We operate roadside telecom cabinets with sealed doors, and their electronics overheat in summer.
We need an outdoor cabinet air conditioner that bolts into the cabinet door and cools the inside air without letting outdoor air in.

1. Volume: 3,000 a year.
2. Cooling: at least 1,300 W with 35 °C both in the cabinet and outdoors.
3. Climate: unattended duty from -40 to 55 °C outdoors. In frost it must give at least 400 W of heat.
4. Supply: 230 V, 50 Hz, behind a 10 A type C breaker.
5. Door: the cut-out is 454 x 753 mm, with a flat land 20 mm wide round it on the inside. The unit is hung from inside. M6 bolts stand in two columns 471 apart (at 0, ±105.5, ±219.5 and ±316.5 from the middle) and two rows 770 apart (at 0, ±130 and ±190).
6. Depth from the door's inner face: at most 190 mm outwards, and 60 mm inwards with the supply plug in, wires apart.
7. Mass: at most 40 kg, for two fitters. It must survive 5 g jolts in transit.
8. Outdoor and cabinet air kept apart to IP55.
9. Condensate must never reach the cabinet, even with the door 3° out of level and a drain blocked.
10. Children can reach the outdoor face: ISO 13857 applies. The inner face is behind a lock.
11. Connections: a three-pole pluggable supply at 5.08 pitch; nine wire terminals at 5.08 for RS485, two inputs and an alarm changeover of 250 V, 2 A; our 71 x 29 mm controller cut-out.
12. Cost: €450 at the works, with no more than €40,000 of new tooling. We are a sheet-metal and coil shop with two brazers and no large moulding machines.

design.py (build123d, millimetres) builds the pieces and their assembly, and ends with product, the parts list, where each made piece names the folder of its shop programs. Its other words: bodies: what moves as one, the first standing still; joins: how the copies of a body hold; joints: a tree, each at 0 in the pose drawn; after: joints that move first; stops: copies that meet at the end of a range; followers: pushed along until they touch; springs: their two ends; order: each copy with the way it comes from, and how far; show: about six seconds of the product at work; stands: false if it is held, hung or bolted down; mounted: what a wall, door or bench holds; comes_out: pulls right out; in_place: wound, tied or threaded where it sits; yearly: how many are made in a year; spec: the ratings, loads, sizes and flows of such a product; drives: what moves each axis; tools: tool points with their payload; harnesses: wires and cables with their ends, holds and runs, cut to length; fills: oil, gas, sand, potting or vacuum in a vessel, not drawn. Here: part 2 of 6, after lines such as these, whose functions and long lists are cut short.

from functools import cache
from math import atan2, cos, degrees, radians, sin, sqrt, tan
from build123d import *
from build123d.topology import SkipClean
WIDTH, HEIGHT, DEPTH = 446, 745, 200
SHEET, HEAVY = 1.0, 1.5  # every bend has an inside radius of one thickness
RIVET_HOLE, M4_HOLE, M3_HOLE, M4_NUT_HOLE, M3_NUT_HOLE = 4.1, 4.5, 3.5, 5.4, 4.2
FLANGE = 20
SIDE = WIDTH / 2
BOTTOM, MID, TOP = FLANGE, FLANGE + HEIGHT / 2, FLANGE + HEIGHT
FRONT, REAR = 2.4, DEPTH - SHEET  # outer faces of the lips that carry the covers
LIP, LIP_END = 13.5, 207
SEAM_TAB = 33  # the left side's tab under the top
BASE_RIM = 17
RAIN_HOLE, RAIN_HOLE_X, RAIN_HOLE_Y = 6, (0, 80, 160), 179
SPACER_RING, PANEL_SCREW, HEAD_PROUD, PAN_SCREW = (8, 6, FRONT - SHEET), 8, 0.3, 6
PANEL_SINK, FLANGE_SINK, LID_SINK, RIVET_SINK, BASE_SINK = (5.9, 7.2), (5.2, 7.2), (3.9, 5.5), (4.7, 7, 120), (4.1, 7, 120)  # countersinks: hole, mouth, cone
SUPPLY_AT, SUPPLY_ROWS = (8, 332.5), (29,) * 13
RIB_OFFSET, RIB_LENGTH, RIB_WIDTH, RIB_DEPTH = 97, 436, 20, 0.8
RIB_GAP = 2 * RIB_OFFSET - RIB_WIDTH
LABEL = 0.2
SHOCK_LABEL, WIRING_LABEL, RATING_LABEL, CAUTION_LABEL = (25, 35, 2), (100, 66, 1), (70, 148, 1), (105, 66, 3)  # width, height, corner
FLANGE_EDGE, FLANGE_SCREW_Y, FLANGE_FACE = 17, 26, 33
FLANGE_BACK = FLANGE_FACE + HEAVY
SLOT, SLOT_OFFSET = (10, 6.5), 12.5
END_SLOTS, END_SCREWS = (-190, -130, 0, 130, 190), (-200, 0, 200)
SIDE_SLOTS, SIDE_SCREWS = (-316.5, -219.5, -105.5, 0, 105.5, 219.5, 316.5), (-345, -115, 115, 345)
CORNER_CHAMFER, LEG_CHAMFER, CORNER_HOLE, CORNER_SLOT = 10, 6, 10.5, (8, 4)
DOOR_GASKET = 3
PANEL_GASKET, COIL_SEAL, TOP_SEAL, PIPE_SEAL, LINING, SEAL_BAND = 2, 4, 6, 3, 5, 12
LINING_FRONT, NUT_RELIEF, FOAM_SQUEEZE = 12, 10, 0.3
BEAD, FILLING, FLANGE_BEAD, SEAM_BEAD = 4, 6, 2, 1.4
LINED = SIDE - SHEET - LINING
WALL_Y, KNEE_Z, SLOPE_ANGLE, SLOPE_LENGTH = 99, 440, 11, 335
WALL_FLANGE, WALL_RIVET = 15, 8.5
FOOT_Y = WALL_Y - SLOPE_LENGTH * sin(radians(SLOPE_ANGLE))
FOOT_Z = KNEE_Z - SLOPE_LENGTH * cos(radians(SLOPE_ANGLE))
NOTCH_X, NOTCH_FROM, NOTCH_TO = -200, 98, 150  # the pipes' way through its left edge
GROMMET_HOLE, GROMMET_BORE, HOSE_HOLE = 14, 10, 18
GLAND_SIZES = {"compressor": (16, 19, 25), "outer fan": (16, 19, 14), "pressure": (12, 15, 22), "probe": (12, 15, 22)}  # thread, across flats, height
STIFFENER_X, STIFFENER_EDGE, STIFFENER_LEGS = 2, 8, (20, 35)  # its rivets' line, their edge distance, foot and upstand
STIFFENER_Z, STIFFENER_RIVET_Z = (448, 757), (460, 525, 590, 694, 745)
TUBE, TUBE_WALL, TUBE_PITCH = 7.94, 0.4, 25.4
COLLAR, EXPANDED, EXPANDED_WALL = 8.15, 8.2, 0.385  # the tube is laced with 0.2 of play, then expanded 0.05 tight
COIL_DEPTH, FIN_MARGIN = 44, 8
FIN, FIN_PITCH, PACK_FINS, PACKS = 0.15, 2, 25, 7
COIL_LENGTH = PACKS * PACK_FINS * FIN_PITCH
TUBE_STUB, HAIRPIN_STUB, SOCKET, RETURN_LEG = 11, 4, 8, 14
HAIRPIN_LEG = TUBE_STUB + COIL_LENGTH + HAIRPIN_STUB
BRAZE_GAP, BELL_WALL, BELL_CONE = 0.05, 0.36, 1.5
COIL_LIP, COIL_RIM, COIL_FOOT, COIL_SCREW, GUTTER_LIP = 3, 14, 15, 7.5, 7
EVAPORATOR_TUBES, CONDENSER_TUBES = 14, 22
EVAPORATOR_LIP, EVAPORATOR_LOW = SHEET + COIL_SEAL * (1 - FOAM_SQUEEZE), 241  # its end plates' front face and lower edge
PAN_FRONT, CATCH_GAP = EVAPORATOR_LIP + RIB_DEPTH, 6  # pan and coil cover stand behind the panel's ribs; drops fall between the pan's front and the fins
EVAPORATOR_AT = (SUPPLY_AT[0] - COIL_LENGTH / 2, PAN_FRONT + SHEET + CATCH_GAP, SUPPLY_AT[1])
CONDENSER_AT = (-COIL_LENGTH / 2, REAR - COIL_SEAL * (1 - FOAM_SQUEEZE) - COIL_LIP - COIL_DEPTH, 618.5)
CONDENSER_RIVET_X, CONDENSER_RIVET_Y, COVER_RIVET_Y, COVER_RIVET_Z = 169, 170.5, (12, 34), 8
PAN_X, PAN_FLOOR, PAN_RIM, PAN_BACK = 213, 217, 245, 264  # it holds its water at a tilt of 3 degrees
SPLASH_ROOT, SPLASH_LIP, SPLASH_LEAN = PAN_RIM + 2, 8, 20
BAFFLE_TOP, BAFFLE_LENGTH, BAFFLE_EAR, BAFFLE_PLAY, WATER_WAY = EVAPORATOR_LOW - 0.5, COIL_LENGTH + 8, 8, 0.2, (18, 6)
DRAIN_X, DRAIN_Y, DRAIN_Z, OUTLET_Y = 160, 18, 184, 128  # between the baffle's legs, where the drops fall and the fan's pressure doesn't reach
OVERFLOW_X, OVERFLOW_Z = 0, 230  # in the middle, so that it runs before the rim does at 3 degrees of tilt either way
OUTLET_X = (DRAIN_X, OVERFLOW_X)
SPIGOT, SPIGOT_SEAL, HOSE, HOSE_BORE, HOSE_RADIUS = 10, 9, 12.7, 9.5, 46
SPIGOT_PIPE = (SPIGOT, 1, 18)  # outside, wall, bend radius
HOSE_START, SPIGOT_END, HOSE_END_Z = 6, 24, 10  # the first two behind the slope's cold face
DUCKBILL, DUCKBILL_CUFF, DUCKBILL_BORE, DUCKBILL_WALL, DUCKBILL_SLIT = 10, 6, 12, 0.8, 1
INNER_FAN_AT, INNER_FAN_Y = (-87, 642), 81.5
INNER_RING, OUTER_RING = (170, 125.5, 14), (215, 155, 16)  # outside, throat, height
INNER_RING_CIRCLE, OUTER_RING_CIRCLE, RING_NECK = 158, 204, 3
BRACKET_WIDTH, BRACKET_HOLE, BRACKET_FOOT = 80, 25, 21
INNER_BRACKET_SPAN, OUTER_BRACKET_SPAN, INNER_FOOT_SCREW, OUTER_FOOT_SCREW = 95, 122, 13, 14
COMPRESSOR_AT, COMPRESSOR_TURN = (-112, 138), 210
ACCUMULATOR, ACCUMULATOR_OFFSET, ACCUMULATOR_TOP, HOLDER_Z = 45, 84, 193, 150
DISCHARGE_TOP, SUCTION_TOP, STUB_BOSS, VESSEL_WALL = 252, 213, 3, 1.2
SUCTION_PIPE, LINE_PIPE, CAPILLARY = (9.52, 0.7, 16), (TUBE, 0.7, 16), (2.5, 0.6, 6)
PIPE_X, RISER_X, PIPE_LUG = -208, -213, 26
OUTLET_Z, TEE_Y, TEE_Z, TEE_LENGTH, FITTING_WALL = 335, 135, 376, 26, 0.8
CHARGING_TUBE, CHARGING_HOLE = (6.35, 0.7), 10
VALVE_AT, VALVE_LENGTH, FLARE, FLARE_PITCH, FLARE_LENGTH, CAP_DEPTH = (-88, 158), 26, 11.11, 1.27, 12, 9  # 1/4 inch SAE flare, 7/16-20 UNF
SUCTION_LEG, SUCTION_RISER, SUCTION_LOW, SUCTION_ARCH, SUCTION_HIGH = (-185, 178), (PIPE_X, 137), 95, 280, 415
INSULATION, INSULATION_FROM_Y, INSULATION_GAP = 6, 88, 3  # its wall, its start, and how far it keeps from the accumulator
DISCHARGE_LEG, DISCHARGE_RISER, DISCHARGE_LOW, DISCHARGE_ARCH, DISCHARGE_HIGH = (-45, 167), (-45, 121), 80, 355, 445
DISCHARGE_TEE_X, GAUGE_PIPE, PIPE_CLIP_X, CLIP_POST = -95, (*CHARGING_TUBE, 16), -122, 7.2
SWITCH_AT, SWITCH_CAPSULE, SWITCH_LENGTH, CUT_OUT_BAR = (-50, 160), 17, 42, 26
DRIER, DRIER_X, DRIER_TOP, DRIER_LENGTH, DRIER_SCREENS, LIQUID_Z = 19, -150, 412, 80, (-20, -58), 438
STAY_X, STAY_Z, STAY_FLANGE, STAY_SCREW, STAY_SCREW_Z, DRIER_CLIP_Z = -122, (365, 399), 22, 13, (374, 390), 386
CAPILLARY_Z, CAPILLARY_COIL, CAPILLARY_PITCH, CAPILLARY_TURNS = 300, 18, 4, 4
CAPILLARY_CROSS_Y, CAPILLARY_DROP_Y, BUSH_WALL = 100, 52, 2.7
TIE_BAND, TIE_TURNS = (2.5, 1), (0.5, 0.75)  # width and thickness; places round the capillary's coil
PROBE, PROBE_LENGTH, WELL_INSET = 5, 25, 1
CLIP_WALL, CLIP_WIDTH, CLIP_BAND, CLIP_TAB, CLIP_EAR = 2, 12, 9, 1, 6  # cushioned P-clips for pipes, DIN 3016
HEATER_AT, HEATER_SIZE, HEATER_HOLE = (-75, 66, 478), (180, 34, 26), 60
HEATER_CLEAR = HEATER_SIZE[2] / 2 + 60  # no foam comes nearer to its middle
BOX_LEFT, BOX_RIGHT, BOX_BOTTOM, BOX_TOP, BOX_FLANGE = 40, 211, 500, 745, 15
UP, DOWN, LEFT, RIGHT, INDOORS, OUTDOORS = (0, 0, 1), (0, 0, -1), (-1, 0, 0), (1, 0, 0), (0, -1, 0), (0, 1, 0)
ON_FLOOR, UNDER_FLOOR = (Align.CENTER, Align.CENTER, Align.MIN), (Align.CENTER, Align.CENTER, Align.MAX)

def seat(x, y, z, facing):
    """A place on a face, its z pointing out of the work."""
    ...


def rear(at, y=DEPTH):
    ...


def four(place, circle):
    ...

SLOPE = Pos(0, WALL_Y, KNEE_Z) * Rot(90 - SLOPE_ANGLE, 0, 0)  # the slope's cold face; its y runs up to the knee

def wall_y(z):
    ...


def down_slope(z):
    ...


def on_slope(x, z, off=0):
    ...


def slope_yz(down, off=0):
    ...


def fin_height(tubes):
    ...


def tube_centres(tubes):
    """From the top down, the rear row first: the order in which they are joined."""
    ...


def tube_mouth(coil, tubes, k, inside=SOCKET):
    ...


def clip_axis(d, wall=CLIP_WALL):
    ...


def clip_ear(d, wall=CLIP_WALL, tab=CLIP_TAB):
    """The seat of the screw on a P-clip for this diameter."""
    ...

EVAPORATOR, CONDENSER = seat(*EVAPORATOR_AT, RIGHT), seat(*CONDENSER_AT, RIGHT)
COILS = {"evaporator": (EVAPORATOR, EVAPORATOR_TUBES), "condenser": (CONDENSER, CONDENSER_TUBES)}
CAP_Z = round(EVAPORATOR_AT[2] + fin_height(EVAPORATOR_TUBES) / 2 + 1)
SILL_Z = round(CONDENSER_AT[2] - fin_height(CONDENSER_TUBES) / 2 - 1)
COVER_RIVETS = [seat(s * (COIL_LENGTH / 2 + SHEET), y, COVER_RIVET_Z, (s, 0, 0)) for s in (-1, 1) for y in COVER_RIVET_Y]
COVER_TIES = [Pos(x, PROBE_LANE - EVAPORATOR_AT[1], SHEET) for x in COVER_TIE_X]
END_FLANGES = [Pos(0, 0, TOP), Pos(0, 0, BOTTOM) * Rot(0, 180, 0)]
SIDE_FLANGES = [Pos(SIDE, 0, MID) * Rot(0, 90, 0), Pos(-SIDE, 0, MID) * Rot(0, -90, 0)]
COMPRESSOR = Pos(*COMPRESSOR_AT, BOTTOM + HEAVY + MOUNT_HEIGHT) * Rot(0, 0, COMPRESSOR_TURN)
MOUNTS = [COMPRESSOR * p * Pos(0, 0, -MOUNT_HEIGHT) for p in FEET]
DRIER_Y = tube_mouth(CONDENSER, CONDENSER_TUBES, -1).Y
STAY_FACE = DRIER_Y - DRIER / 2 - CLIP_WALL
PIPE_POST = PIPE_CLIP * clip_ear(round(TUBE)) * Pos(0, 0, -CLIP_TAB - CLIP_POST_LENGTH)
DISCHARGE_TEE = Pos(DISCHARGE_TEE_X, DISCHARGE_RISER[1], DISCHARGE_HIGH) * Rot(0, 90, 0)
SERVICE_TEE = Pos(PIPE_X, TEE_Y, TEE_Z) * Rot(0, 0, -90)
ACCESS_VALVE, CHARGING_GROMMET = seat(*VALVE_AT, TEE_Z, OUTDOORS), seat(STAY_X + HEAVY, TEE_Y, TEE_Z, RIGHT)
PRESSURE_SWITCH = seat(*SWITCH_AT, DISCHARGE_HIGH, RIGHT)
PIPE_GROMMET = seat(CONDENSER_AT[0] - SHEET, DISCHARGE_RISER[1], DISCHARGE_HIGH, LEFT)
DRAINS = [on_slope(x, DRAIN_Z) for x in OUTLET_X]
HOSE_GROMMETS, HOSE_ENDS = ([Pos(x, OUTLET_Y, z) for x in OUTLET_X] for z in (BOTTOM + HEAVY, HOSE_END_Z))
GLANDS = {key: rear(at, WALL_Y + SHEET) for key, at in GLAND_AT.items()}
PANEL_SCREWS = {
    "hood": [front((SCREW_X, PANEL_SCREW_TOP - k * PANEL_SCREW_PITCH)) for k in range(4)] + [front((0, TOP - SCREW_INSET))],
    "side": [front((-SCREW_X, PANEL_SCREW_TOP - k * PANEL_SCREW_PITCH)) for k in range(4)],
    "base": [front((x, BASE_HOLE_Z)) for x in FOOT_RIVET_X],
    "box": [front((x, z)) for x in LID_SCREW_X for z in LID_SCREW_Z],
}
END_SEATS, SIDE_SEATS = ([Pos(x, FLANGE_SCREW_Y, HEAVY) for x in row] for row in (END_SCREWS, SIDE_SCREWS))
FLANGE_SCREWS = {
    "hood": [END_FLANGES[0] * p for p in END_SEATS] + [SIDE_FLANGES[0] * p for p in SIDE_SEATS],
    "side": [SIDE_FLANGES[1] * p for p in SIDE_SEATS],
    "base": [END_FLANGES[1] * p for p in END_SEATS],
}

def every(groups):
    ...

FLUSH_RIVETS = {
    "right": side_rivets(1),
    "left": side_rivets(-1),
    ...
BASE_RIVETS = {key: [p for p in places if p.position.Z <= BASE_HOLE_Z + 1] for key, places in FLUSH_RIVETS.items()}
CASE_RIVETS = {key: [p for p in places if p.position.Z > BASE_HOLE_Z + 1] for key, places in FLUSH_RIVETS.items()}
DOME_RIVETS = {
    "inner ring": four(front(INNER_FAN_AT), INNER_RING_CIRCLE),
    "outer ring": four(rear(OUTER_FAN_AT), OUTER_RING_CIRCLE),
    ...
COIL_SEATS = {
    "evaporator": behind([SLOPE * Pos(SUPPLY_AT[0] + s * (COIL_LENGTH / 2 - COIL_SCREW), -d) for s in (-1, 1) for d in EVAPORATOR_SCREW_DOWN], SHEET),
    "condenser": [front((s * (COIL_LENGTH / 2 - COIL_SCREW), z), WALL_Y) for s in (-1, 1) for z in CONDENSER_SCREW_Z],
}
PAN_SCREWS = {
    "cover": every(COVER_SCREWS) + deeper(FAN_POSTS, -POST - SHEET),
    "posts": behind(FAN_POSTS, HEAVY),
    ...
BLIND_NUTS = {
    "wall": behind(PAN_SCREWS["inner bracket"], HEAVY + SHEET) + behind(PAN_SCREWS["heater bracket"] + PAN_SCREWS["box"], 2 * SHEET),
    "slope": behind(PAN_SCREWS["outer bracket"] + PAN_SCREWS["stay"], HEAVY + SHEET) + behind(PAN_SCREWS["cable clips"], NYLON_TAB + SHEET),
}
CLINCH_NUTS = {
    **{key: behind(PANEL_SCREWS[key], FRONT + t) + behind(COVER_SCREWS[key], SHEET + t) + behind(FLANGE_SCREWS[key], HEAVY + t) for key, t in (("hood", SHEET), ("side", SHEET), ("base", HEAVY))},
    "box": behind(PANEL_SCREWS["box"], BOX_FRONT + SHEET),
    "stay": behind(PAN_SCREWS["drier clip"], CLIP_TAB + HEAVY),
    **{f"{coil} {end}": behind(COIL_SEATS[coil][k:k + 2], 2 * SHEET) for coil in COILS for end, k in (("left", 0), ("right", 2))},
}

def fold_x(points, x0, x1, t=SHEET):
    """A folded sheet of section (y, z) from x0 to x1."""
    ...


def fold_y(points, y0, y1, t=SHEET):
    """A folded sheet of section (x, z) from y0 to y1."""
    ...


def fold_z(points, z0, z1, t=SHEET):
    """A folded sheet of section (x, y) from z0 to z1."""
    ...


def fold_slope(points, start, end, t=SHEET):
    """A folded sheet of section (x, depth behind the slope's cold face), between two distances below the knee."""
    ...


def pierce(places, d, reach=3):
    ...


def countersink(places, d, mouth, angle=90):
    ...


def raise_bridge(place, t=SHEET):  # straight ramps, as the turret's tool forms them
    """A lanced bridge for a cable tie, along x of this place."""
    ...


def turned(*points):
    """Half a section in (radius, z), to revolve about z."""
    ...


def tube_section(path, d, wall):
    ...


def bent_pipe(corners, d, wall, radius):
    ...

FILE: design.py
def make_left_side():
    bend = 2 * SHEET
    with BuildPart() as side:
        fold_y([(SEAM_TAB - SIDE, TOP - SHEET), (-SIDE, TOP - SHEET), (-SIDE, BOTTOM)], FRONT + bend, REAR - bend)
        fold_z([(LIP - SIDE, REAR), (-SIDE, REAR), (-SIDE, FRONT), (LIP - SIDE, FRONT)], BOTTOM, TOP - 4)
        countersink(FLUSH_RIVETS["left"], *RIVET_SINK)
        pierce(FLUSH_RIVETS["seam"], RIVET_HOLE)
        pierce(CLINCH_NUTS["side"], M4_NUT_HOLE)
        pierce(FLANGE_SCREWS["hood"][:1], 11, 5)
    return side.part


def make_base():
    inner, bend, rim = SIDE - SHEET, 2 * HEAVY, BOTTOM + BASE_RIM
    with BuildPart() as base:
        fold_y([(-inner, rim), (-inner, BOTTOM), (inner, BOTTOM), (inner, rim)], FRONT + bend, REAR - bend, HEAVY)
        fold_x([(FRONT, rim), (FRONT, BOTTOM), (REAR, BOTTOM), (REAR, rim)], -LIP_END, LIP_END, HEAVY)
        pierce(BASE_RIVETS["left"] + BASE_RIVETS["right"], RIVET_HOLE)
        countersink(FLUSH_RIVETS["foot"], *BASE_SINK)
        pierce(CLINCH_NUTS["base"], M4_NUT_HOLE)
        pierce(MOUNTS, 6)
        pierce(HOSE_GROMMETS, HOSE_HOLE)
        pierce([Pos(x, RAIN_HOLE_Y, BOTTOM) for x in RAIN_HOLE_X], RAIN_HOLE)
    return base.part


def make_partition():
    inner, floor, roof = SIDE - SHEET, BOTTOM + HEAVY, TOP - SHEET
    web, gap = inner - 2 * SHEET, 4
    steps = [(WALL_Y, KNEE_Z), (FOOT_Y, FOOT_Z)]

    def channel(y):
        return [(-inner, y + WALL_FLANGE), (-inner, y), (inner, y), (inner, y + WALL_FLANGE)]

    with BuildPart() as wall:
        fold_x([(WALL_Y, roof - 2 * SHEET), *steps, (FOOT_Y, floor + 2 * SHEET)], -web, web)
        fold_x([(WALL_Y + WALL_FLANGE, roof), (WALL_Y, roof), (WALL_Y, roof - 10)], SEAM_TAB - SIDE + 2, web)
        fold_x([(FOOT_Y, floor + 10), (FOOT_Y, floor), (FOOT_Y + WALL_FLANGE, floor)], 2 - web, web - 2)
        fold_z(channel(WALL_Y), KNEE_Z + gap, roof - 2 * SHEET - gap)
        fold_z(channel(FOOT_Y), BOTTOM + BASE_RIM + 1, FOOT_Z - gap)
        fold_slope([(0, 0), *channel(0)[2:]], gap, SLOPE_LENGTH - gap)
        for start, end in ((gap, NOTCH_FROM), (NOTCH_TO, SLOPE_LENGTH - gap)):
            fold_slope([*channel(0)[:2], (0, 0)], start, end)
        with Locations(SLOPE * Pos(NOTCH_X, -NOTCH_FROM)):
            Box(30, NOTCH_TO - NOTCH_FROM, 4, align=(Align.MAX, Align.MAX, Align.CENTER), mode=Mode.SUBTRACT)
        pierce(CASE_RIVETS["left"] + CASE_RIVETS["right"] + FLUSH_RIVETS["wall top"] + FLUSH_RIVETS["foot"] + DOME_RIVETS["pan"] + DOME_RIVETS["stiffener"], RIVET_HOLE)
        pierce(every(COIL_SEATS), M4_HOLE)
        pierce(every(BLIND_NUTS), M4_NUT_HOLE)
        pierce([PIPE_POST], CLIP_POST)
        pierce(DRAINS, GROMMET_HOLE)
        for key, place in GLANDS.items():
            pierce([place], GLAND_SIZES[key][0] + 0.3)
    return wall.part


def make_partition_stiffener():
    """Behind the inner fan's right foot, edgewise to the outdoor air. With the bracket's rims it lifts the fan's first mode to about 56 Hz; it turns at 42."""
    start, wall = STIFFENER_X - STIFFENER_EDGE, WALL_Y + SHEET
    foot, upstand = STIFFENER_LEGS
    with BuildPart() as angle:
        fold_z([(start, wall), (start + foot, wall), (start + foot, wall + upstand)], *STIFFENER_Z)
        pierce(DOME_RIVETS["stiffener"], RIVET_HOLE)
    return angle.part


FLANGE_ANGLE = [(FLANGE_EDGE, 0), (FLANGE_BACK, 0), (FLANGE_BACK, FLANGE)]


def door_slots(along):
    """Slots for the door's M6 bolts."""
    with BuildSketch(Plane.XZ.offset(-FLANGE_FACE)) as slots:
        with Locations(*[(x, SLOT_OFFSET) for x in along]):
            SlotOverall(*SLOT, rotation=90)
    return slots.sketch


def make_end_flange():
    half = SIDE + FLANGE
    with BuildPart() as strip:
        fold_x(FLANGE_ANGLE, -half, half, HEAVY)
        chamfer(strip.edges().filter_by(Axis.Y).group_by(Axis.Z)[-1], CORNER_CHAMFER)
        chamfer(strip.edges().filter_by(Axis.Z).group_by(Axis.Y)[0], LEG_CHAMFER)
        extrude(door_slots(END_SLOTS), -HEAVY, mode=Mode.SUBTRACT)
        with BuildSketch():
            with Locations(*[(s * (SIDE + CORNER_HOLE), FLANGE_SCREW_Y) for s in (-1, 1)]):
                SlotOverall(*CORNER_SLOT)
        extrude(amount=HEAVY, mode=Mode.SUBTRACT)
        countersink(END_SEATS, *FLANGE_SINK)
    return strip.part


def make_side_flange():
    half, bend = HEIGHT / 2, 2 * HEAVY
    with BuildPart() as strip:
        fold_z([(half, FLANGE_EDGE), (half, FLANGE_BACK), (-half, FLANGE_BACK), (-half, FLANGE_EDGE)], bend, FLANGE, HEAVY)
        chamfer(strip.edges().filter_by(Axis.X).group_by(Axis.Y)[0].group_by(Axis.Z)[-1], LEG_CHAMFER - 1)
        fold_x(FLANGE_ANGLE, bend - half, half - bend, HEAVY)
        extrude(door_slots(SIDE_SLOTS), -HEAVY, mode=Mode.SUBTRACT)
        pierce([seat(s * half, FLANGE_SCREW_Y, CORNER_HOLE, (s, 0, 0)) for s in (-1, 1)], RIVET_HOLE)
        countersink(SIDE_SEATS, *FLANGE_SINK)
    return strip.part


def inlet_ring(outside, throat, height, circle):
    bell = height - RING_NECK
    with BuildPart() as ring:
        with BuildSketch(Plane.XZ) as half:
            Polygon((throat / 2, 0), (outside / 2, 0), (outside / 2, SHEET), (throat / 2 + SHEET, SHEET), (throat / 2 + SHEET, height), (throat / 2, height), align=None)
            fillet(half.vertices().sort_by_distance((throat / 2 + SHEET, SHEET))[0], bell - SHEET)
            fillet(half.vertices().sort_by_distance((throat / 2, 0))[0], bell)
        revolve()
        pierce(four(Pos(), circle), RIVET_HOLE)
    return ring.part


def make_inner_inlet_ring():
    return inlet_ring(*INNER_RING, INNER_RING_CIRCLE)


def make_outer_inlet_ring():
    return inlet_ring(*OUTER_RING, OUTER_RING_CIRCLE)


def label(width, height, corner):
    with BuildPart() as film:
        with BuildSketch():
            RectangleRounded(width, height, corner)
        extrude(amount=LABEL)
    return film.part


def make_shock_label():
    return label(*SHOCK_LABEL)


def make_wiring_label():
    return label(*WIRING_LABEL)


def make_rating_label():
    return label(*RATING_LABEL)


def make_caution_label():
    return label(*CAUTION_LABEL)


# ---------------------------------------------------------------- gaskets and linings
def make_end_gasket():
    """Closed-cell EPDM; the door's bolts pierce it when the unit is hung. Its ends are cemented to the side gaskets, on flat metal."""
    with BuildPart() as gasket:
        Box(WIDTH, FLANGE, DOOR_GASKET, align=(Align.CENTER, Align.MIN, Align.MAX))
    return gasket.part


def make_side_gasket():
    """It runs on over the filled joints of the flange strips."""
    with BuildPart() as gasket:
        Box(HEIGHT + 2 * FLANGE, FLANGE, DOOR_GASKET, align=(Align.CENTER, Align.MIN, Align.MAX))
        chamfer(gasket.edges().filter_by(Axis.Z).group_by(Axis.Y)[-1], CORNER_CHAMFER)
    return gasket.part


def between(x0, x1, z0, z1, mode=Mode.ADD):
    with Locations((x0, z0)):
        Rectangle(x1 - x0, z1 - z0, align=Align.MIN, mode=mode)


def spots(places):
    return [(p.position.X, p.position.Z) for p in places]


def make_panel_gasket():  # seals the panel to the case's lips and round the box lid
    edge = SIDE - SHEET
    with BuildPart() as gasket:
        with BuildSketch(Plane.XZ.offset(-SHEET)):
            between(-edge, edge, BOTTOM + SHEET, TOP - SHEET)
            between(LIP - SIDE, SIDE - LIP, BOTTOM + BASE_RIM, TOP - LIP, Mode.SUBTRACT)
            between(BOX_LEFT, edge, BOX_BOTTOM, TOP - SHEET)
            between(BOX_LEFT + BOX_FLANGE, BOX_RIGHT - BOX_FLANGE, BOX_BOTTOM + 7, BOX_TOP - 7, Mode.SUBTRACT)
            with Locations(*spots(every(PANEL_SCREWS))):
                Circle(SPACER_RING[0] / 2, mode=Mode.SUBTRACT)
        extrude(amount=-PANEL_GASKET)
    return gasket.part


def make_spacer_ring():  # in the gasket's holes: the panel's screws draw up on metal
    return sleeve(*SPACER_RING)


def make_evaporator_seal():  # on the back of each rib, against pan and coil cover
    with BuildPart() as seal:
        Box(COIL_LENGTH + 2 * SEAL_BAND, RIB_WIDTH, COIL_SEAL, align=ON_FLOOR)
    return seal.part


def make_evaporator_side_seal():  # between the ribs, against the end plates' lips
    with BuildPart() as seal:
        Box(SEAL_BAND, RIB_GAP, COIL_SEAL, align=ON_FLOOR)
    return seal.part


def make_condenser_seal():
    half = COIL_LENGTH / 2
    with BuildPart() as seal:
        with BuildSketch(Plane.XZ.offset(-REAR)):
            between(-half - SEAL_BAND, half + SEAL_BAND, SILL_Z - SEAL_BAND, TOP - LIP - 0.5)
            between(-half, half, SILL_Z, TOP, Mode.SUBTRACT)
        extrude(amount=COIL_SEAL)
    return seal.part


def make_condenser_top_seal():
    with BuildPart() as seal:
        Box(COIL_LENGTH - 2 * COIL_FOOT - 2, 20, TOP_SEAL, align=UNDER_FLOOR)
    return seal.part


def reliefs(places):
    """Holes in a lining's sketch for the nuts and screw heads at these places."""
    with Locations(*places):
        Circle(NUT_RELIEF / 2, mode=Mode.SUBTRACT)


def slope_spots(places):
    return [tuple((SLOPE.inverse() * p).position)[:2] for p in places]


def make_upper_lining():  # behind the inner fan
    foot = INNER_BRACKET_SPAN + BRACKET_FOOT / 2
    with BuildPart() as lining:
        with BuildSketch(Plane.XZ.offset(-WALL_Y)):
            between(-LINED, BOX_LEFT - 1, HEATER_AT[2] + HEATER_CLEAR, TOP - SHEET - LINING)
            with Locations(*[(INNER_FAN_AT[0] + s * foot, INNER_FAN_AT[1]) for s in (-1, 1)]):
                Rectangle(BRACKET_FOOT + 5, BRACKET_WIDTH + 2, mode=Mode.SUBTRACT)
            reliefs(spots(PAN_SCREWS["condenser"][1:2] + DOME_RIVETS["stiffener"][2:]))
        extrude(amount=LINING)
    return lining.part


def make_slope_lining():  # behind the evaporator
    half = COIL_LENGTH / 2 - COIL_FOOT - 1
    with BuildPart() as lining:
        with BuildSketch():
            between(SUPPLY_AT[0] - half, SUPPLY_AT[0] + half, 1 - down_slope(PAN_BACK), -down_slope(HEATER_AT[2] - HEATER_CLEAR))
            reliefs(slope_spots(PAN_SCREWS["outer bracket"][:2] + PAN_SCREWS["stay"] + PAN_SCREWS["cable clips"][:2]))
        extrude(amount=LINING)
    return lining.part


def make_lower_lining():  # keeps the compressor's heat from the cabinet
    with BuildPart() as lining:
        with BuildSketch():
            between(-LINED, LINED, 1 - SLOPE_LENGTH, -down_slope(PAN_FLOOR - LINING - 2))
            reliefs(slope_spots(PAN_SCREWS["outer bracket"][2:]))
            with Locations(*slope_spots(DRAINS)):
                Circle(GROMMET_HOLE / 2 + 3, mode=Mode.SUBTRACT)
        extrude(amount=LINING)
    return lining.part


def make_foot_lining():
    with BuildPart() as lining:
        with BuildSketch(Plane.XZ.offset(-FOOT_Y)):
            between(-LINED, LINED, BOTTOM + HEAVY + LINING, FOOT_Z)
        extrude(amount=LINING)
    return lining.part


def make_pan_lining():  # keeps the pan's cold floor from sweating
    with BuildPart() as lining:
        with BuildSketch():
            between(-PAN_X, PAN_X, PAN_FRONT + 2 * SHEET, wall_y(PAN_FLOOR) - 2 * SHEET)
            for x in OUTLET_X:
                between(x - SPIGOT / 2 - 1, x + SPIGOT / 2 + 1, PAN_FRONT, DRAIN_Y + SPIGOT / 2 + 1, Mode.SUBTRACT)
        extrude(amount=-LINING)
    return lining.part


def before_partition(gap, low, high):
    """A line in (y, z) that follows the partition's cold face, from the bottom up."""
    return [(FOOT_Y - gap, low), (FOOT_Y - gap, FOOT_Z), (WALL_Y - gap, KNEE_Z), (WALL_Y - gap, high)]


def make_side_lining():
    low, high = MID + SIDE_SCREWS[0] + NUT_RELIEF / 2 + 1, TOP - SHEET - LINING
    with BuildPart() as lining:
        with BuildSketch():
            Polygon((LINING_FRONT, low), *before_partition(BEAD, low, high), (LINING_FRONT, high), align=None)
            reliefs([(FLANGE_SCREW_Y, MID + z) for z in SIDE_SCREWS[1:]])
        extrude(amount=LINING)
    return lining.part


def make_top_lining():
    with BuildPart() as lining:
        with BuildSketch():
            between(SEAM_TAB - SIDE + 2, LINED, LINING_FRONT, WALL_Y - BEAD)
            reliefs([(x, FLANGE_SCREW_Y) for x in END_SCREWS[1:]])
        extrude(amount=-LINING)
    return lining.part


def make_pipe_seal():  # a slit pad over the partition's notch
    with BuildPart() as seal:
        with BuildSketch():
            between(-LINED, NOTCH_X + 16, -NOTCH_TO - 10, 10 - NOTCH_FROM)
            for z, d in ((OUTLET_Z, TUBE), (CAPILLARY_Z, 3)):
                with Locations((PIPE_X, -down_slope(z))):
                    Circle(d / 2, mode=Mode.SUBTRACT)
        extrude(amount=PIPE_SEAL)
    return seal.part

def notch_filling():  # gunned against the slit pad from the outdoor side, round suction line and capillary
    with BuildPart(mode=Mode.PRIVATE) as filling:
        with BuildSketch(Plane(SLOPE)):
            between(SHEET - SIDE, NOTCH_X + FILLING, -NOTCH_TO, -NOTCH_FROM)
        extrude(amount=-FILLING)
        fillet(filling.faces().sort_by(Axis(SLOPE))[0].edges().sort_by(Axis.X)[1:], FILLING / 2)
        with BuildSketch(Plane(SLOPE)):
            between(NOTCH_X, NOTCH_X + FILLING, -NOTCH_TO, -NOTCH_FROM)
        extrude(amount=-SHEET, mode=Mode.SUBTRACT)
        for z, d in ((OUTLET_Z, TUBE), (CAPILLARY_Z, CAPILLARY[0])):
            pierce([rear((PIPE_X, z), wall_y(z))], d, 2 * FILLING)
    return filling.part


def make_sealant():  # the films that it leaves in the laps aren't drawn
    """It parts the two air loops. Gunned proud along the heel of the partition's flanges and over the base's folds, while sides and top are open;
    left side and hood are closed on it wet."""
    wall, floor, roof, rim = SIDE - SHEET, BOTTOM + HEAVY, TOP - SHEET, BOTTOM + BASE_RIM
    with BuildPart() as bead:
        with BuildSketch(Plane.XZ) as frame:
            between(-wall, wall, rim, roof)
            between(HEAVY - wall, wall - HEAVY, floor, rim)
            between(-wall, SEAM_TAB - SIDE, roof - SHEET, roof, Mode.SUBTRACT)
            fillet(frame.vertices().group_by(Axis.Y)[0], HEAVY)
            fillet([frame.vertices().sort_by_distance((s * wall, roof))[0] for s in (-1, 1)], SHEET)
            between(-LINED, LINED, floor + LINING, roof - LINING, Mode.SUBTRACT)
        extrude(amount=-WALL_Y)
        with BuildSketch(Plane.YZ):
            Polygon(*before_partition(0, BOTTOM, TOP), *reversed(before_partition(BEAD, BOTTOM, TOP)), align=None)
        extrude(amount=SIDE, both=True, mode=Mode.INTERSECT)
        add(notch_filling())
    return bead.part


def make_seam_sealant():
    """Gunned from outside and struck flush: under the heels of the flange strips, across their four joints, and along the top seam and both bottom seams."""
    heel, bend, roof, wall = 2 * HEAVY, 2 * SHEET, TOP - SHEET, SIDE - SHEET
    start = Plane.XZ.offset(FLANGE_BEAD - FLANGE_BACK)
    with BuildPart() as bead:
        with BuildSketch(start) as frame:
            between(-SIDE - FLANGE_BEAD, SIDE + FLANGE_BEAD, BOTTOM - FLANGE_BEAD, TOP + FLANGE_BEAD)
            with Locations((0, MID)), GridLocations(WIDTH + FLANGE, HEIGHT, 2, 2):
                Rectangle(FLANGE, 2 * heel)
            between(-SIDE, SIDE, BOTTOM, TOP, Mode.SUBTRACT)
            fillet(frame.vertices().sort_by_distance((SIDE, TOP))[0], bend)
        extrude(amount=-FLANGE_BEAD)
        for strips, length in ((END_FLANGES, WIDTH + 2 * FLANGE), (SIDE_FLANGES, HEIGHT - 2 * heel)):
            with Locations(*[p * seat(0, FLANGE_BACK - heel, heel, RIGHT) * Rot(0, 0, 180) for p in strips]):
                Cylinder(heel, length, mode=Mode.SUBTRACT)
        with Locations(*[p * Pos(s * (HEIGHT / 2 - heel), FLANGE_BACK - heel, heel) for p in SIDE_FLANGES for s in (-1, 1)]):
            Cylinder(heel, FLANGE, align=ON_FLOOR, mode=Mode.SUBTRACT)
        with BuildSketch(start):
            between(-SIDE, SEAM_BEAD - SIDE, roof - SEAM_BEAD, roof)
            with Locations((bend - SIDE, roof - bend)):
                Circle(bend, mode=Mode.SUBTRACT)
        extrude(amount=start.origin.Y + bend - REAR)
        with BuildSketch(start):
            for s in (-1, 1):
                with Locations((s * (wall - heel / 2), BOTTOM + heel / 2)):
                    Rectangle(heel, heel)
                with Locations((s * (wall - heel), BOTTOM + heel)):
                    Circle(heel, mode=Mode.SUBTRACT)
        extrude(amount=start.origin.Y + heel - REAR)
    return bead.part


# ---------------------------------------------------------------- coils
def fin_pack(tubes):
    """Plate fins as the press counts them off; each stands on the collars of the one before. Louvres left out"""
    with SkipClean(), BuildPart() as pack:
        with BuildSketch(*[Plane.XY.offset(k * FIN_PITCH) for k in range(PACK_FINS)]):
            Rectangle(COIL_DEPTH, fin_height(tubes), align=(Align.MIN, Align.CENTER))
        extrude(amount=FIN)
        with Locations(*tube_centres(tubes)):
            Cylinder(COLLAR / 2 + FIN, (PACK_FINS - 1) * FIN_PITCH + FIN, align=ON_FLOOR)
            Hole(COLLAR / 2, PACK_FINS * FIN_PITCH)
    return pack.part


def make_evaporator_fins():
    return fin_pack(EVAPORATOR_TUBES)


def make_condenser_fins():
    return fin_pack(CONDENSER_TUBES)


def u_tube(leg):
    r = TUBE_PITCH / 2
    with BuildPart() as tube:
        with BuildLine(Plane.XZ) as run:
            Line((-r, 0), (-r, leg))
            ThreePointArc((-r, leg), (0, leg + r), (r, leg))
            Line((r, leg), (r, 0))
        sweep(tube_section(run.wire(), TUBE, TUBE_WALL), run.wire())
    return tube.part


def make_hairpin():
    """Once it is laced, a bullet expands its legs into the fins' collars and both end plates, and its ends are belled."""
    socket, root, tight = TUBE / 2 + BRAZE_GAP, SOCKET + BELL_CONE, EXPANDED / 2
    stroke = TUBE_STUB + COIL_LENGTH + 2 * SHEET
    with BuildPart() as tube:
        add(u_tube(HAIRPIN_LEG))
        split(bisect_by=Plane.XY.offset(stroke + BELL_CONE))
        leg = turned((socket, 0), (socket + BELL_WALL, 0), (socket + BELL_WALL, SOCKET), (tight, root), (tight, stroke), (TUBE / 2, stroke + BELL_CONE),
                     (TUBE / 2 - TUBE_WALL, stroke + BELL_CONE), (tight - EXPANDED_WALL, stroke), (tight - EXPANDED_WALL, root), (socket, SOCKET))
        for x in (-TUBE_PITCH / 2, TUBE_PITCH / 2):
            revolve(Pos(x, 0) * leg, Axis((x, 0, 0), UP))
    return tube.part


def make_return_bend():
    return u_tube(RETURN_LEG)


def tube_holes(coil, tubes):
    pierce([coil * Pos(c) for c in tube_centres(tubes)], COLLAR, 2 * COIL_LENGTH)


@cache
def evaporator_plate_blank():
    x = EVAPORATOR_AT[0]
    top, bottom = down_slope(CAP_Z + COIL_RIM) + 1, down_slope(PAN_BACK) - 8
    lip, low, high = EVAPORATOR_LIP, EVAPORATOR_LOW, slope_yz(top, 5)[1]
    with BuildPart() as plate:
        with BuildSketch(Plane.YZ.offset(x - SHEET)):
            Polygon((lip + 2, low), (wall_y(low) - 9, low), slope_yz(bottom, 8), slope_yz(bottom, 2), slope_yz(top, 2), slope_yz(top, 5), (lip + 2, high), align=None)
        extrude(amount=SHEET)
        fold_z([(x - COIL_RIM, lip), (x, lip), (x, lip + 10)], PAN_RIM + 1, SUPPLY_AT[1] + RIB_GAP / 2)
        fold_slope([(x + COIL_FOOT, 0), (x - SHEET, 0), (x - SHEET, -5)], top, bottom)
        pierce(CLINCH_NUTS["evaporator left"], M4_NUT_HOLE)
        pierce(DOME_RIVETS["evaporator"], RIVET_HOLE)
    return plate.part


def make_evaporator_left_plate():
    with BuildPart() as plate:
        add(evaporator_plate_blank())
        tube_holes(*COILS["evaporator"])
    return plate.part


def make_evaporator_right_plate():
    with BuildPart() as plate:
        mirror(evaporator_plate_blank(), Plane.YZ.offset(SUPPLY_AT[0]))
        tube_holes(*COILS["evaporator"])
    return plate.part


@cache
def condenser_plate_blank():
    x, y = CONDENSER_AT[:2]
    wall, lip, roof = WALL_Y + SHEET, y + COIL_DEPTH + COIL_LIP - SHEET, TOP - SHEET
    with BuildPart() as plate:
        fold_z([(x - COIL_RIM, lip), (x - SHEET, lip), (x - SHEET, wall), (x + COIL_FOOT, wall)], SILL_Z - COIL_RIM, roof - 2 * SHEET)
        fold_y([(x + COIL_FOOT, roof), (x - SHEET, roof), (x - SHEET, roof - 10)], CONDENSER_RIVET_Y - 20, CONDENSER_RIVET_Y + 6)
        pierce(CLINCH_NUTS["condenser left"], M4_NUT_HOLE)
        pierce(DOME_RIVETS["condenser"] + FLUSH_RIVETS["condenser"], RIVET_HOLE)
    return plate.part


def make_condenser_left_plate():
    """A lug below it steadies the hot gas line."""
    y, half = DISCHARGE_RISER[1], PIPE_LUG / 2
    with BuildPart() as plate:
        add(condenser_plate_blank())
        with BuildSketch(Plane.YZ.offset(PIPE_GROMMET.position.X)):
            between(y - half, y + half, DISCHARGE_HIGH - half, SILL_Z)
        extrude(amount=SHEET)
        pierce([PIPE_GROMMET], GROMMET_HOLE)
        tube_holes(*COILS["condenser"])
    return plate.part


def make_condenser_right_plate():
    with BuildPart() as plate:
        mirror(condenser_plate_blank(), Plane.YZ)
        tube_holes(*COILS["condenser"])
    return plate.part


def coil_cover(reach):
    """Its rim stands so far beyond the fins' leaving face, against the foam seal."""
    half, lip = COIL_LENGTH / 2, COIL_DEPTH + 2 * SHEET
    with BuildPart() as cover:
        fold_y([(-half, COIL_RIM), (-half, 0), (half, 0), (half, COIL_RIM)], 2 * SHEET - reach, COIL_DEPTH)
        fold_x([(-reach, COIL_RIM), (-reach, 0), (lip, 0), (lip, -GUTTER_LIP)], 2 * SHEET - half, half - 2 * SHEET)
        pierce(COVER_RIVETS, RIVET_HOLE)
        for place in COVER_TIES:
            raise_bridge(place)
    return cover.part


def make_coil_cover():
    """Closes the evaporator's top."""
    return coil_cover(SHEET + CATCH_GAP)


def make_condenser_sill():
    """Closes the condenser's underside. Its lip makes a gutter: rain leaves by the lanced slots, clear of the compressor's terminal."""
    return coil_cover(COIL_LIP)


# ---------------------------------------------------------------- drain
def make_drain_pan():
    """Between the coil's end plates its front rises to the grille's lowest edge, and leans out to the panel."""
    half, root = COIL_LENGTH / 2 - SHEET, Vector(PAN_FRONT, SPLASH_ROOT)
    with BuildPart() as pan:
        fold_x([(PAN_FRONT, PAN_RIM), (PAN_FRONT, PAN_FLOOR), (wall_y(PAN_FLOOR), PAN_FLOOR), (wall_y(PAN_BACK), PAN_BACK)], -PAN_X, PAN_X)
        fold_x([root + Vector(0, SPLASH_LIP).rotate(Axis.Z, SPLASH_LEAN), root, (PAN_FRONT, PAN_RIM)], SUPPLY_AT[0] - half, SUPPLY_AT[0] + half)
        pierce(DOME_RIVETS["pan"], RIVET_HOLE)
        pierce([Pos(x, DRAIN_Y, PAN_FLOOR) for x in OUTLET_X], SPIGOT + 0.1)
    return pan.part


def make_coil_baffle():
    """Shuts the evaporator's underside; its legs shut the pan under both end plates. Water falls over its front edge; what drips from the coil's ends comes in by a notch in each leg."""
    left, right = (SUPPLY_AT[0] + s * BAFFLE_LENGTH / 2 for s in (-1, 1))
    floor, bend, nose = PAN_FLOOR + SHEET, 2 * SHEET, PAN_FRONT + SHEET + BAFFLE_PLAY
    heel, shoulder = (Vector(slope_yz(down_slope(z), SHEET)) for z in (floor + bend, BAFFLE_TOP - 2 * bend))
    with BuildPart() as baffle:
        fold_y([(right, floor), (right, BAFFLE_TOP), (left, BAFFLE_TOP), (left, floor)], nose, shoulder.X)
        with BuildSketch(Plane.YZ.offset(left)):
            Polygon((heel.X - bend, floor), (shoulder.X, floor), shoulder, heel, align=None)
            between(nose, nose + WATER_WAY[0], floor, floor + WATER_WAY[1])
        extrude(amount=BAFFLE_LENGTH, mode=Mode.SUBTRACT)
        with BuildSketch(Plane.XY.offset(BAFFLE_TOP)):
            between(left + BAFFLE_EAR, right - BAFFLE_EAR, nose, EVAPORATOR_AT[1])
        extrude(amount=-SHEET, mode=Mode.SUBTRACT)
    return baffle.part


def make_pan_end():
    with BuildPart() as end:
        with BuildSketch():
            Polygon((PAN_FRONT, PAN_RIM), (PAN_FRONT, PAN_FLOOR), (wall_y(PAN_FLOOR), PAN_FLOOR), (wall_y(PAN_RIM), PAN_RIM), align=None)
        extrude(amount=SHEET)
    return end.part


def on_drain(x, y):
    """The point at this y on a drain's axis, which crosses the slope squarely."""
    return x, y, DRAIN_Z - (y - wall_y(DRAIN_Z)) * tan(radians(SLOPE_ANGLE))


SPIGOT_RUN, OVERFLOW_RUN = ([(x, DRAIN_Y, mouth), on_drain(x, DRAIN_Y), on_slope(x, DRAIN_Z, -SPIGOT_END).position] for x, mouth in zip(OUTLET_X, (PAN_FLOOR + SHEET, OVERFLOW_Z)))


def make_drain_spigot():
    return bent_pipe(SPIGOT_RUN, *SPIGOT_PIPE)


def make_overflow_pipe():
    """A standpipe under the baffle, with a hose of its own: water that drips from there tells of a blocked drain."""
    return bent_pipe(OVERFLOW_RUN, *SPIGOT_PIPE)


def make_drain_hose():
    return bent_pipe([on_slope(0, DRAIN_Z, -HOSE_START).position, on_drain(0, OUTLET_Y), (0, OUTLET_Y, HOSE_END_Z)], HOSE, (HOSE - HOSE_BORE) / 2, HOSE_RADIUS)


def make_duckbill():
    """Stretched over a hose's end, it lets water out and no insects or dust in. Its lips are drawn parted"""
    with BuildPart() as bill:
        for wall, mode in ((DUCKBILL_WALL, Mode.ADD), (0, Mode.SUBTRACT)):
            r, lips = DUCKBILL_BORE / 2 + wall, DUCKBILL_SLIT / 2 + wall
            with BuildPart(mode=mode):
                with BuildSketch(Plane.YZ):
                    Polygon((-lips, -DUCKBILL), (lips, -DUCKBILL), (r + 1, 0), (r + 1, DUCKBILL_CUFF), (-r - 1, DUCKBILL_CUFF), (-r - 1, 0), align=None)
                extrude(amount=r + 1, both=True)
                Cylinder(r, 2 * DUCKBILL, mode=Mode.INTERSECT)
    return bill.part


def make_hose_clip():
    with BuildPart() as clip:
        Cylinder(HOSE / 2 + 0.8, 8)
        with Locations((-3, HOSE / 2 + 2), (3, HOSE / 2 + 2)):
            Box(0.8, 6, 4)
        Hole(HOSE / 2 - 0.1)
    return clip.part


# ---------------------------------------------------------------- refrigerant pipes
def upright(xy, *heights):
    return [(*xy, z) for z in heights]


HOT_END = tube_mouth(CONDENSER, CONDENSER_TUBES, 0)
LIQUID_END = tube_mouth(CONDENSER, CONDENSER_TUBES, -1)
COLD_END = tube_mouth(EVAPORATOR, EVAPORATOR_TUBES, -1)
VAPOUR_END = tube_mouth(EVAPORATOR, EVAPORATOR_TUBES, 0)
SUCTION_END = (COMPRESSOR * Pos(ACCUMULATOR_OFFSET, 0, SUCTION_TOP - SOCKET)).position
DISCHARGE_END = (COMPRESSOR * Pos(0, 0, DISCHARGE_TOP - SOCKET)).position
TEE_STOP = TEE_LENGTH / 2 - SOCKET
BRANCH_STOP = TEE_STOP + 1

DISCHARGE_RUN = [DISCHARGE_END, *upright(COMPRESSOR_AT, DISCHARGE_ARCH), *upright(DISCHARGE_LEG, DISCHARGE_ARCH, DISCHARGE_LOW),
                 *upright(DISCHARGE_RISER, DISCHARGE_LOW, DISCHARGE_HIGH), (DISCHARGE_TEE * Pos(0, 0, TEE_STOP)).position]
INLET_RUN = [HOT_END, (RISER_X, HOT_END.Y, HOT_END.Z), *upright((RISER_X, DISCHARGE_RISER[1]), HOT_END.Z, DISCHARGE_HIGH), (DISCHARGE_TEE * Pos(0, 0, -TEE_STOP)).position]
GAUGE_RUN = [(DISCHARGE_TEE * Pos(0, BRANCH_STOP)).position, (DISCHARGE_TEE_X, SWITCH_AT[1], DISCHARGE_HIGH), (PRESSURE_SWITCH * Pos(0, 0, SOCKET)).position]
CHARGING_RUN = [(SERVICE_TEE * Pos(0, BRANCH_STOP)).position, (VALVE_AT[0], TEE_Y, TEE_Z), (ACCESS_VALVE * Pos(0, 0, SOCKET)).position]
LIQUID_RUN = [LIQUID_END, *upright((RISER_X, DRIER_Y), LIQUID_END.Z, LIQUID_Z), *upright((DRIER_X, DRIER_Y), LIQUID_Z, DRIER_TOP - SOCKET)]
OUTLET_RUN = [VAPOUR_END, *upright((PIPE_X, VAPOUR_END.Y), VAPOUR_END.Z, OUTLET_Z), *upright((PIPE_X, TEE_Y), OUTLET_Z, TEE_Z - TEE_STOP)]
SUCTION_RUN = [*upright((PIPE_X, TEE_Y), TEE_Z + TEE_STOP, SUCTION_HIGH), *upright(SUCTION_LEG, SUCTION_HIGH, SUCTION_LOW),
               *upright(SUCTION_RISER, SUCTION_LOW, SUCTION_ARCH), (SUCTION_END.X, SUCTION_END.Y, SUCTION_ARCH), SUCTION_END]
COIL_END_X = DRIER_X - CAPILLARY_TURNS * CAPILLARY_PITCH
CAPILLARY_START = (DRIER_X, DRIER_Y, DRIER_TOP - DRIER_LENGTH + SOCKET + 2)
CAPILLARY_TAIL = [(COIL_END_X, DRIER_Y, CAPILLARY_Z), (COIL_END_X, CAPILLARY_CROSS_Y, CAPILLARY_Z), (PIPE_X, CAPILLARY_CROSS_Y, CAPILLARY_Z),
                  *upright((PIPE_X, CAPILLARY_DROP_Y), CAPILLARY_Z, COLD_END.Z), (PIPE_X, COLD_END.Y, COLD_END.Z), COLD_END + Vector(4, 0, 0)]


def make_discharge_pipe():
    """Its loop is tuned soft: two modes near 30 Hz and the next above 55, to both sides of the compressor's 48."""
    return bent_pipe(DISCHARGE_RUN, *LINE_PIPE)


def make_condenser_inlet_pipe():
    return bent_pipe(INLET_RUN, *LINE_PIPE)


def make_pressure_switch_tail():
    """The switch comes on it; a wet rag goes round it while its far end is brazed."""
    return bent_pipe(GAUGE_RUN, *GAUGE_PIPE)


def make_liquid_pipe():
    return bent_pipe(LIQUID_RUN, *LINE_PIPE)


def make_evaporator_outlet_pipe():
    return bent_pipe(OUTLET_RUN, *LINE_PIPE)


def make_suction_pipe():
    return bent_pipe(SUCTION_RUN, *SUCTION_PIPE)


def make_capillary():
    """Wound up under the drier, then led through the partition."""
    r, step = CAPILLARY_COIL, Vector(-CAPILLARY_PITCH, 0, 0)
    start = Vector(DRIER_X, DRIER_Y, CAPILLARY_Z + r)
    with BuildPart() as tube:
        with BuildLine() as run:
            Line(CAPILLARY_START, start)
            for k in range(CAPILLARY_TURNS):
                across = start + step * (k + 0.5) + Vector(0, -2 * r, 0)
                TangentArc(start + step * k, across, tangent=DOWN)
                TangentArc(across, start + step * (k + 1), tangent=UP)
            FilletPolyline(start + step * CAPILLARY_TURNS, *CAPILLARY_TAIL, radius=CAPILLARY[2])
        sweep(tube_section(run.wire(), *CAPILLARY[:2]), run.wire())
    return tube.part


def sleeve(outside, bore, length):
    with BuildPart() as tube:
        Cylinder(outside / 2, length, align=ON_FLOOR)
        Hole(bore / 2)
    return tube.part


def make_capillary_bush():
    return sleeve(TUBE, TUBE - 2 * BUSH_WALL, SOCKET + 3)


def make_capillary_tie():
    """Drawn tight round the coil's turns, so that they can't chafe."""
    width, t = TIE_BAND
    across = CAPILLARY[0] + 0.1
    along = across + (CAPILLARY_TURNS - 1) * CAPILLARY_PITCH
    with BuildPart() as tie:
        with BuildSketch():
            SlotOverall(along + 2 * t, across + 2 * t)
            SlotOverall(along, across, mode=Mode.SUBTRACT)
        extrude(amount=width / 2, both=True)
        with Locations(seat(0, (across + t) / 2, 0, OUTDOORS)):
            Box(width + 2, width + 2, 4, align=ON_FLOOR)  # the lock
    return tie.part


def make_filter_drier():
    inlet, outlet, end = TUBE / 2 + BRAZE_GAP, CAPILLARY[0] / 2 + BRAZE_GAP, -DRIER_LENGTH
    with BuildPart() as drier:
        revolve(turned((inlet, 0), (inlet + 1, 0), (inlet + 1, -9), (DRIER / 2, -16), (DRIER / 2, end + 18), (outlet + 1.2, end + 8), (outlet + 1.2, end), (outlet, end),
                       (outlet, end + 8.5), (8.8, end + 18.5), (8.8, -16.5), (inlet, -9.5)))
        with BuildSketch(*[Plane.XY.offset(z) for z in DRIER_SCREENS]):  # the desiccant's beads lie between two screens
            Circle(9.1)
            with HexLocations(1.5, 4, 4):
                Circle(1, mode=Mode.SUBTRACT)
        extrude(amount=0.5)
    return drier.part


def make_drier_stay():
    """From the partition to the drier's clip; the charging tube passes its web in a grommet."""
    bottom, top = (down_slope(z) for z in STAY_Z)
    bend, leg = 2 * HEAVY, 8
    low, high = (slope_yz(d, -leg) for d in (bottom, top))
    with BuildPart() as stay:
        with BuildSketch(Plane.YZ.offset(STAY_X)):
            Polygon(slope_yz(bottom, -SHEET - bend), low, (STAY_FACE - bend, low[1]), (STAY_FACE - bend, high[1]), high, slope_yz(top, -SHEET - bend), align=None)
        extrude(amount=HEAVY)
        fold_slope([(STAY_X, leg), (STAY_X, SHEET), (STAY_X + STAY_FLANGE, SHEET)], top, bottom, HEAVY)
        fold_z([(STAY_X + HEAVY, STAY_FACE - leg), (STAY_X + HEAVY, STAY_FACE), (STAY_X - STAY_FLANGE, STAY_FACE)], low[1], high[1], HEAVY)
        pierce(PAN_SCREWS["stay"], M4_HOLE)
        pierce(CLINCH_NUTS["stay"], M4_NUT_HOLE)
        pierce([CHARGING_GROMMET], CHARGING_HOLE)
    return stay.part


def p_clip(d, wall=CLIP_WALL, tab=CLIP_TAB):
    """A band whose two ends the screw draws together; what it holds lies along x."""
    ear, r = clip_ear(d, wall, tab), d / 2 + wall - 0.1
    with BuildPart() as clip:
        Box(CLIP_BAND, ear.position.Y + CLIP_BAND / 2, tab, align=(Align.CENTER, Align.MIN, Align.MIN))
        fillet(clip.edges().filter_by(Axis.Z).group_by(Axis.Y)[-1], CLIP_BAND / 3)
        with Locations(clip_axis(d, wall) * seat(0, 0, 0, RIGHT)):
            Cylinder(r, CLIP_BAND)
            Hole(r - tab / 2)
        pierce([ear], M4_HOLE, tab)
    return clip.part


def cushion(d):
    """The band's rubber lining, with a lip over each edge."""
    with BuildPart() as lining:
        with Locations(clip_axis(d) * seat(0, 0, 0, RIGHT)):
            Cylinder(d / 2 + CLIP_WALL - 0.2, CLIP_WIDTH)
            Hole(d / 2)
        add(p_clip(d), mode=Mode.SUBTRACT)
    return lining.part


def make_drier_clip():
    return p_clip(DRIER)


def make_drier_clip_cushion():
    return cushion(DRIER)


def make_pipe_clip():
    return p_clip(round(TUBE))


def make_pipe_clip_cushion():
    return cushion(round(TUBE))


def solder_tee(lower, upper):
    """Sockets for two inch sizes of tube in line, and a branch for 1/4 inch."""
    half = TEE_LENGTH / 2
    with BuildPart() as tee:
        for grow, mode in ((BRAZE_GAP + FITTING_WALL, Mode.ADD), (BRAZE_GAP, Mode.SUBTRACT)):
            small, large = lower / 2 + grow, upper / 2 + grow
            revolve(turned((0, -half), (small, -half), (small, -TEE_STOP - BELL_CONE), (large, -TEE_STOP), (large, half), (0, half)), mode=mode)
            Cylinder(CHARGING_TUBE[0] / 2 + grow, BRANCH_STOP + SOCKET, rotation=(-90, 0, 0), align=ON_FLOOR, mode=mode)
    return tee.part


def make_discharge_tee():
    return solder_tee(TUBE, TUBE)


def make_service_tee():
    return solder_tee(TUBE, SUCTION_PIPE[0])


def make_pressure_switch():
    """A socket for 1/4 inch tube, the capsule with its snap disc, and the potted contact."""
    socket, r, neck, disc, crimp = CHARGING_TUBE[0] / 2 + BRAZE_GAP, SWITCH_CAPSULE / 2, 14, 19, 25
    stem = socket + FITTING_WALL
    with BuildPart() as switch:
        revolve(turned((0, 0), (stem, 0), (stem, neck), (r, neck + 2), (r, crimp), (r - 1, crimp + 1), (r - 1, SWITCH_LENGTH - 2), (r - 3, SWITCH_LENGTH), (0, SWITCH_LENGTH)))
        revolve(turned((0, 0), (socket, 0), (socket, SOCKET), (1.5, SOCKET + 1), (1.5, disc - 2), (r - 2, disc - 1), (r - 2, disc), (0, disc)), mode=Mode.SUBTRACT)
    return switch.part


def make_charging_tube():
    return bent_pipe(CHARGING_RUN, *GAUGE_PIPE)


def make_access_valve():
    """Test, vacuum, charge and recovery hoses screw on here. Its core goes in after brazing, and is drawn shut"""
    socket, r, shoulder = CHARGING_TUBE[0] / 2 + BRAZE_GAP, FLARE / 2, VALVE_LENGTH - FLARE_LENGTH
    with BuildPart() as valve:
        revolve(turned((0, 0), (socket + 1.3, 0), (socket + 1.3, shoulder), (r, shoulder), (r, VALVE_LENGTH - 2.5), (r - 2.5, VALVE_LENGTH), (0, VALVE_LENGTH)))
        with BuildSketch(Plane.XY.offset(shoulder)):
            RegularPolygon(6, 6, major_radius=False)
        extrude(amount=-5)
        pierce([Pos()], 2 * socket, SOCKET + 1)
        with BuildSketch(Plane.XY.offset(VALVE_LENGTH)):
            Circle(2.5)
            Circle(1, mode=Mode.SUBTRACT)  # the core's pin
        extrude(amount=-5, mode=Mode.SUBTRACT)
    return valve.part


def make_valve_cap():
    with BuildPart() as cap:
        with BuildSketch():
            RegularPolygon(7, 6, major_radius=False)
        extrude(amount=CAP_DEPTH + 2)
        chamfer(cap.edges().group_by(Axis.Z)[-1], 1)
        pierce([Pos()], FLARE, CAP_DEPTH)
    return cap.part


def make_probe_well():
    return sleeve(PROBE + 1, PROBE + 0.2, PROBE_LENGTH)


def make_suction_sleeve():
    """Closed round the line after brazing: from the partition, over the service tee, to the accumulator."""
    d, _, radius = SUCTION_PIPE
    last, socket = SUCTION_END + Vector(UP) * (SOCKET + INSULATION_GAP), BRAZE_GAP + FITTING_WALL
    foam = bent_pipe([(PIPE_X, INSULATION_FROM_Y, OUTLET_Z), OUTLET_RUN[-2], *SUCTION_RUN[1:-1], last], d + 2 * INSULATION, INSULATION, radius)
    with BuildPart() as insulation:
        add(foam)
        with Locations(SERVICE_TEE):
            Cylinder(d / 2 + socket, TEE_LENGTH, mode=Mode.SUBTRACT)
            Cylinder(CHARGING_TUBE[0] / 2 + socket, TEE_LENGTH, rotation=(-90, 0, 0), align=ON_FLOOR, mode=Mode.SUBTRACT)
    return insulation.part
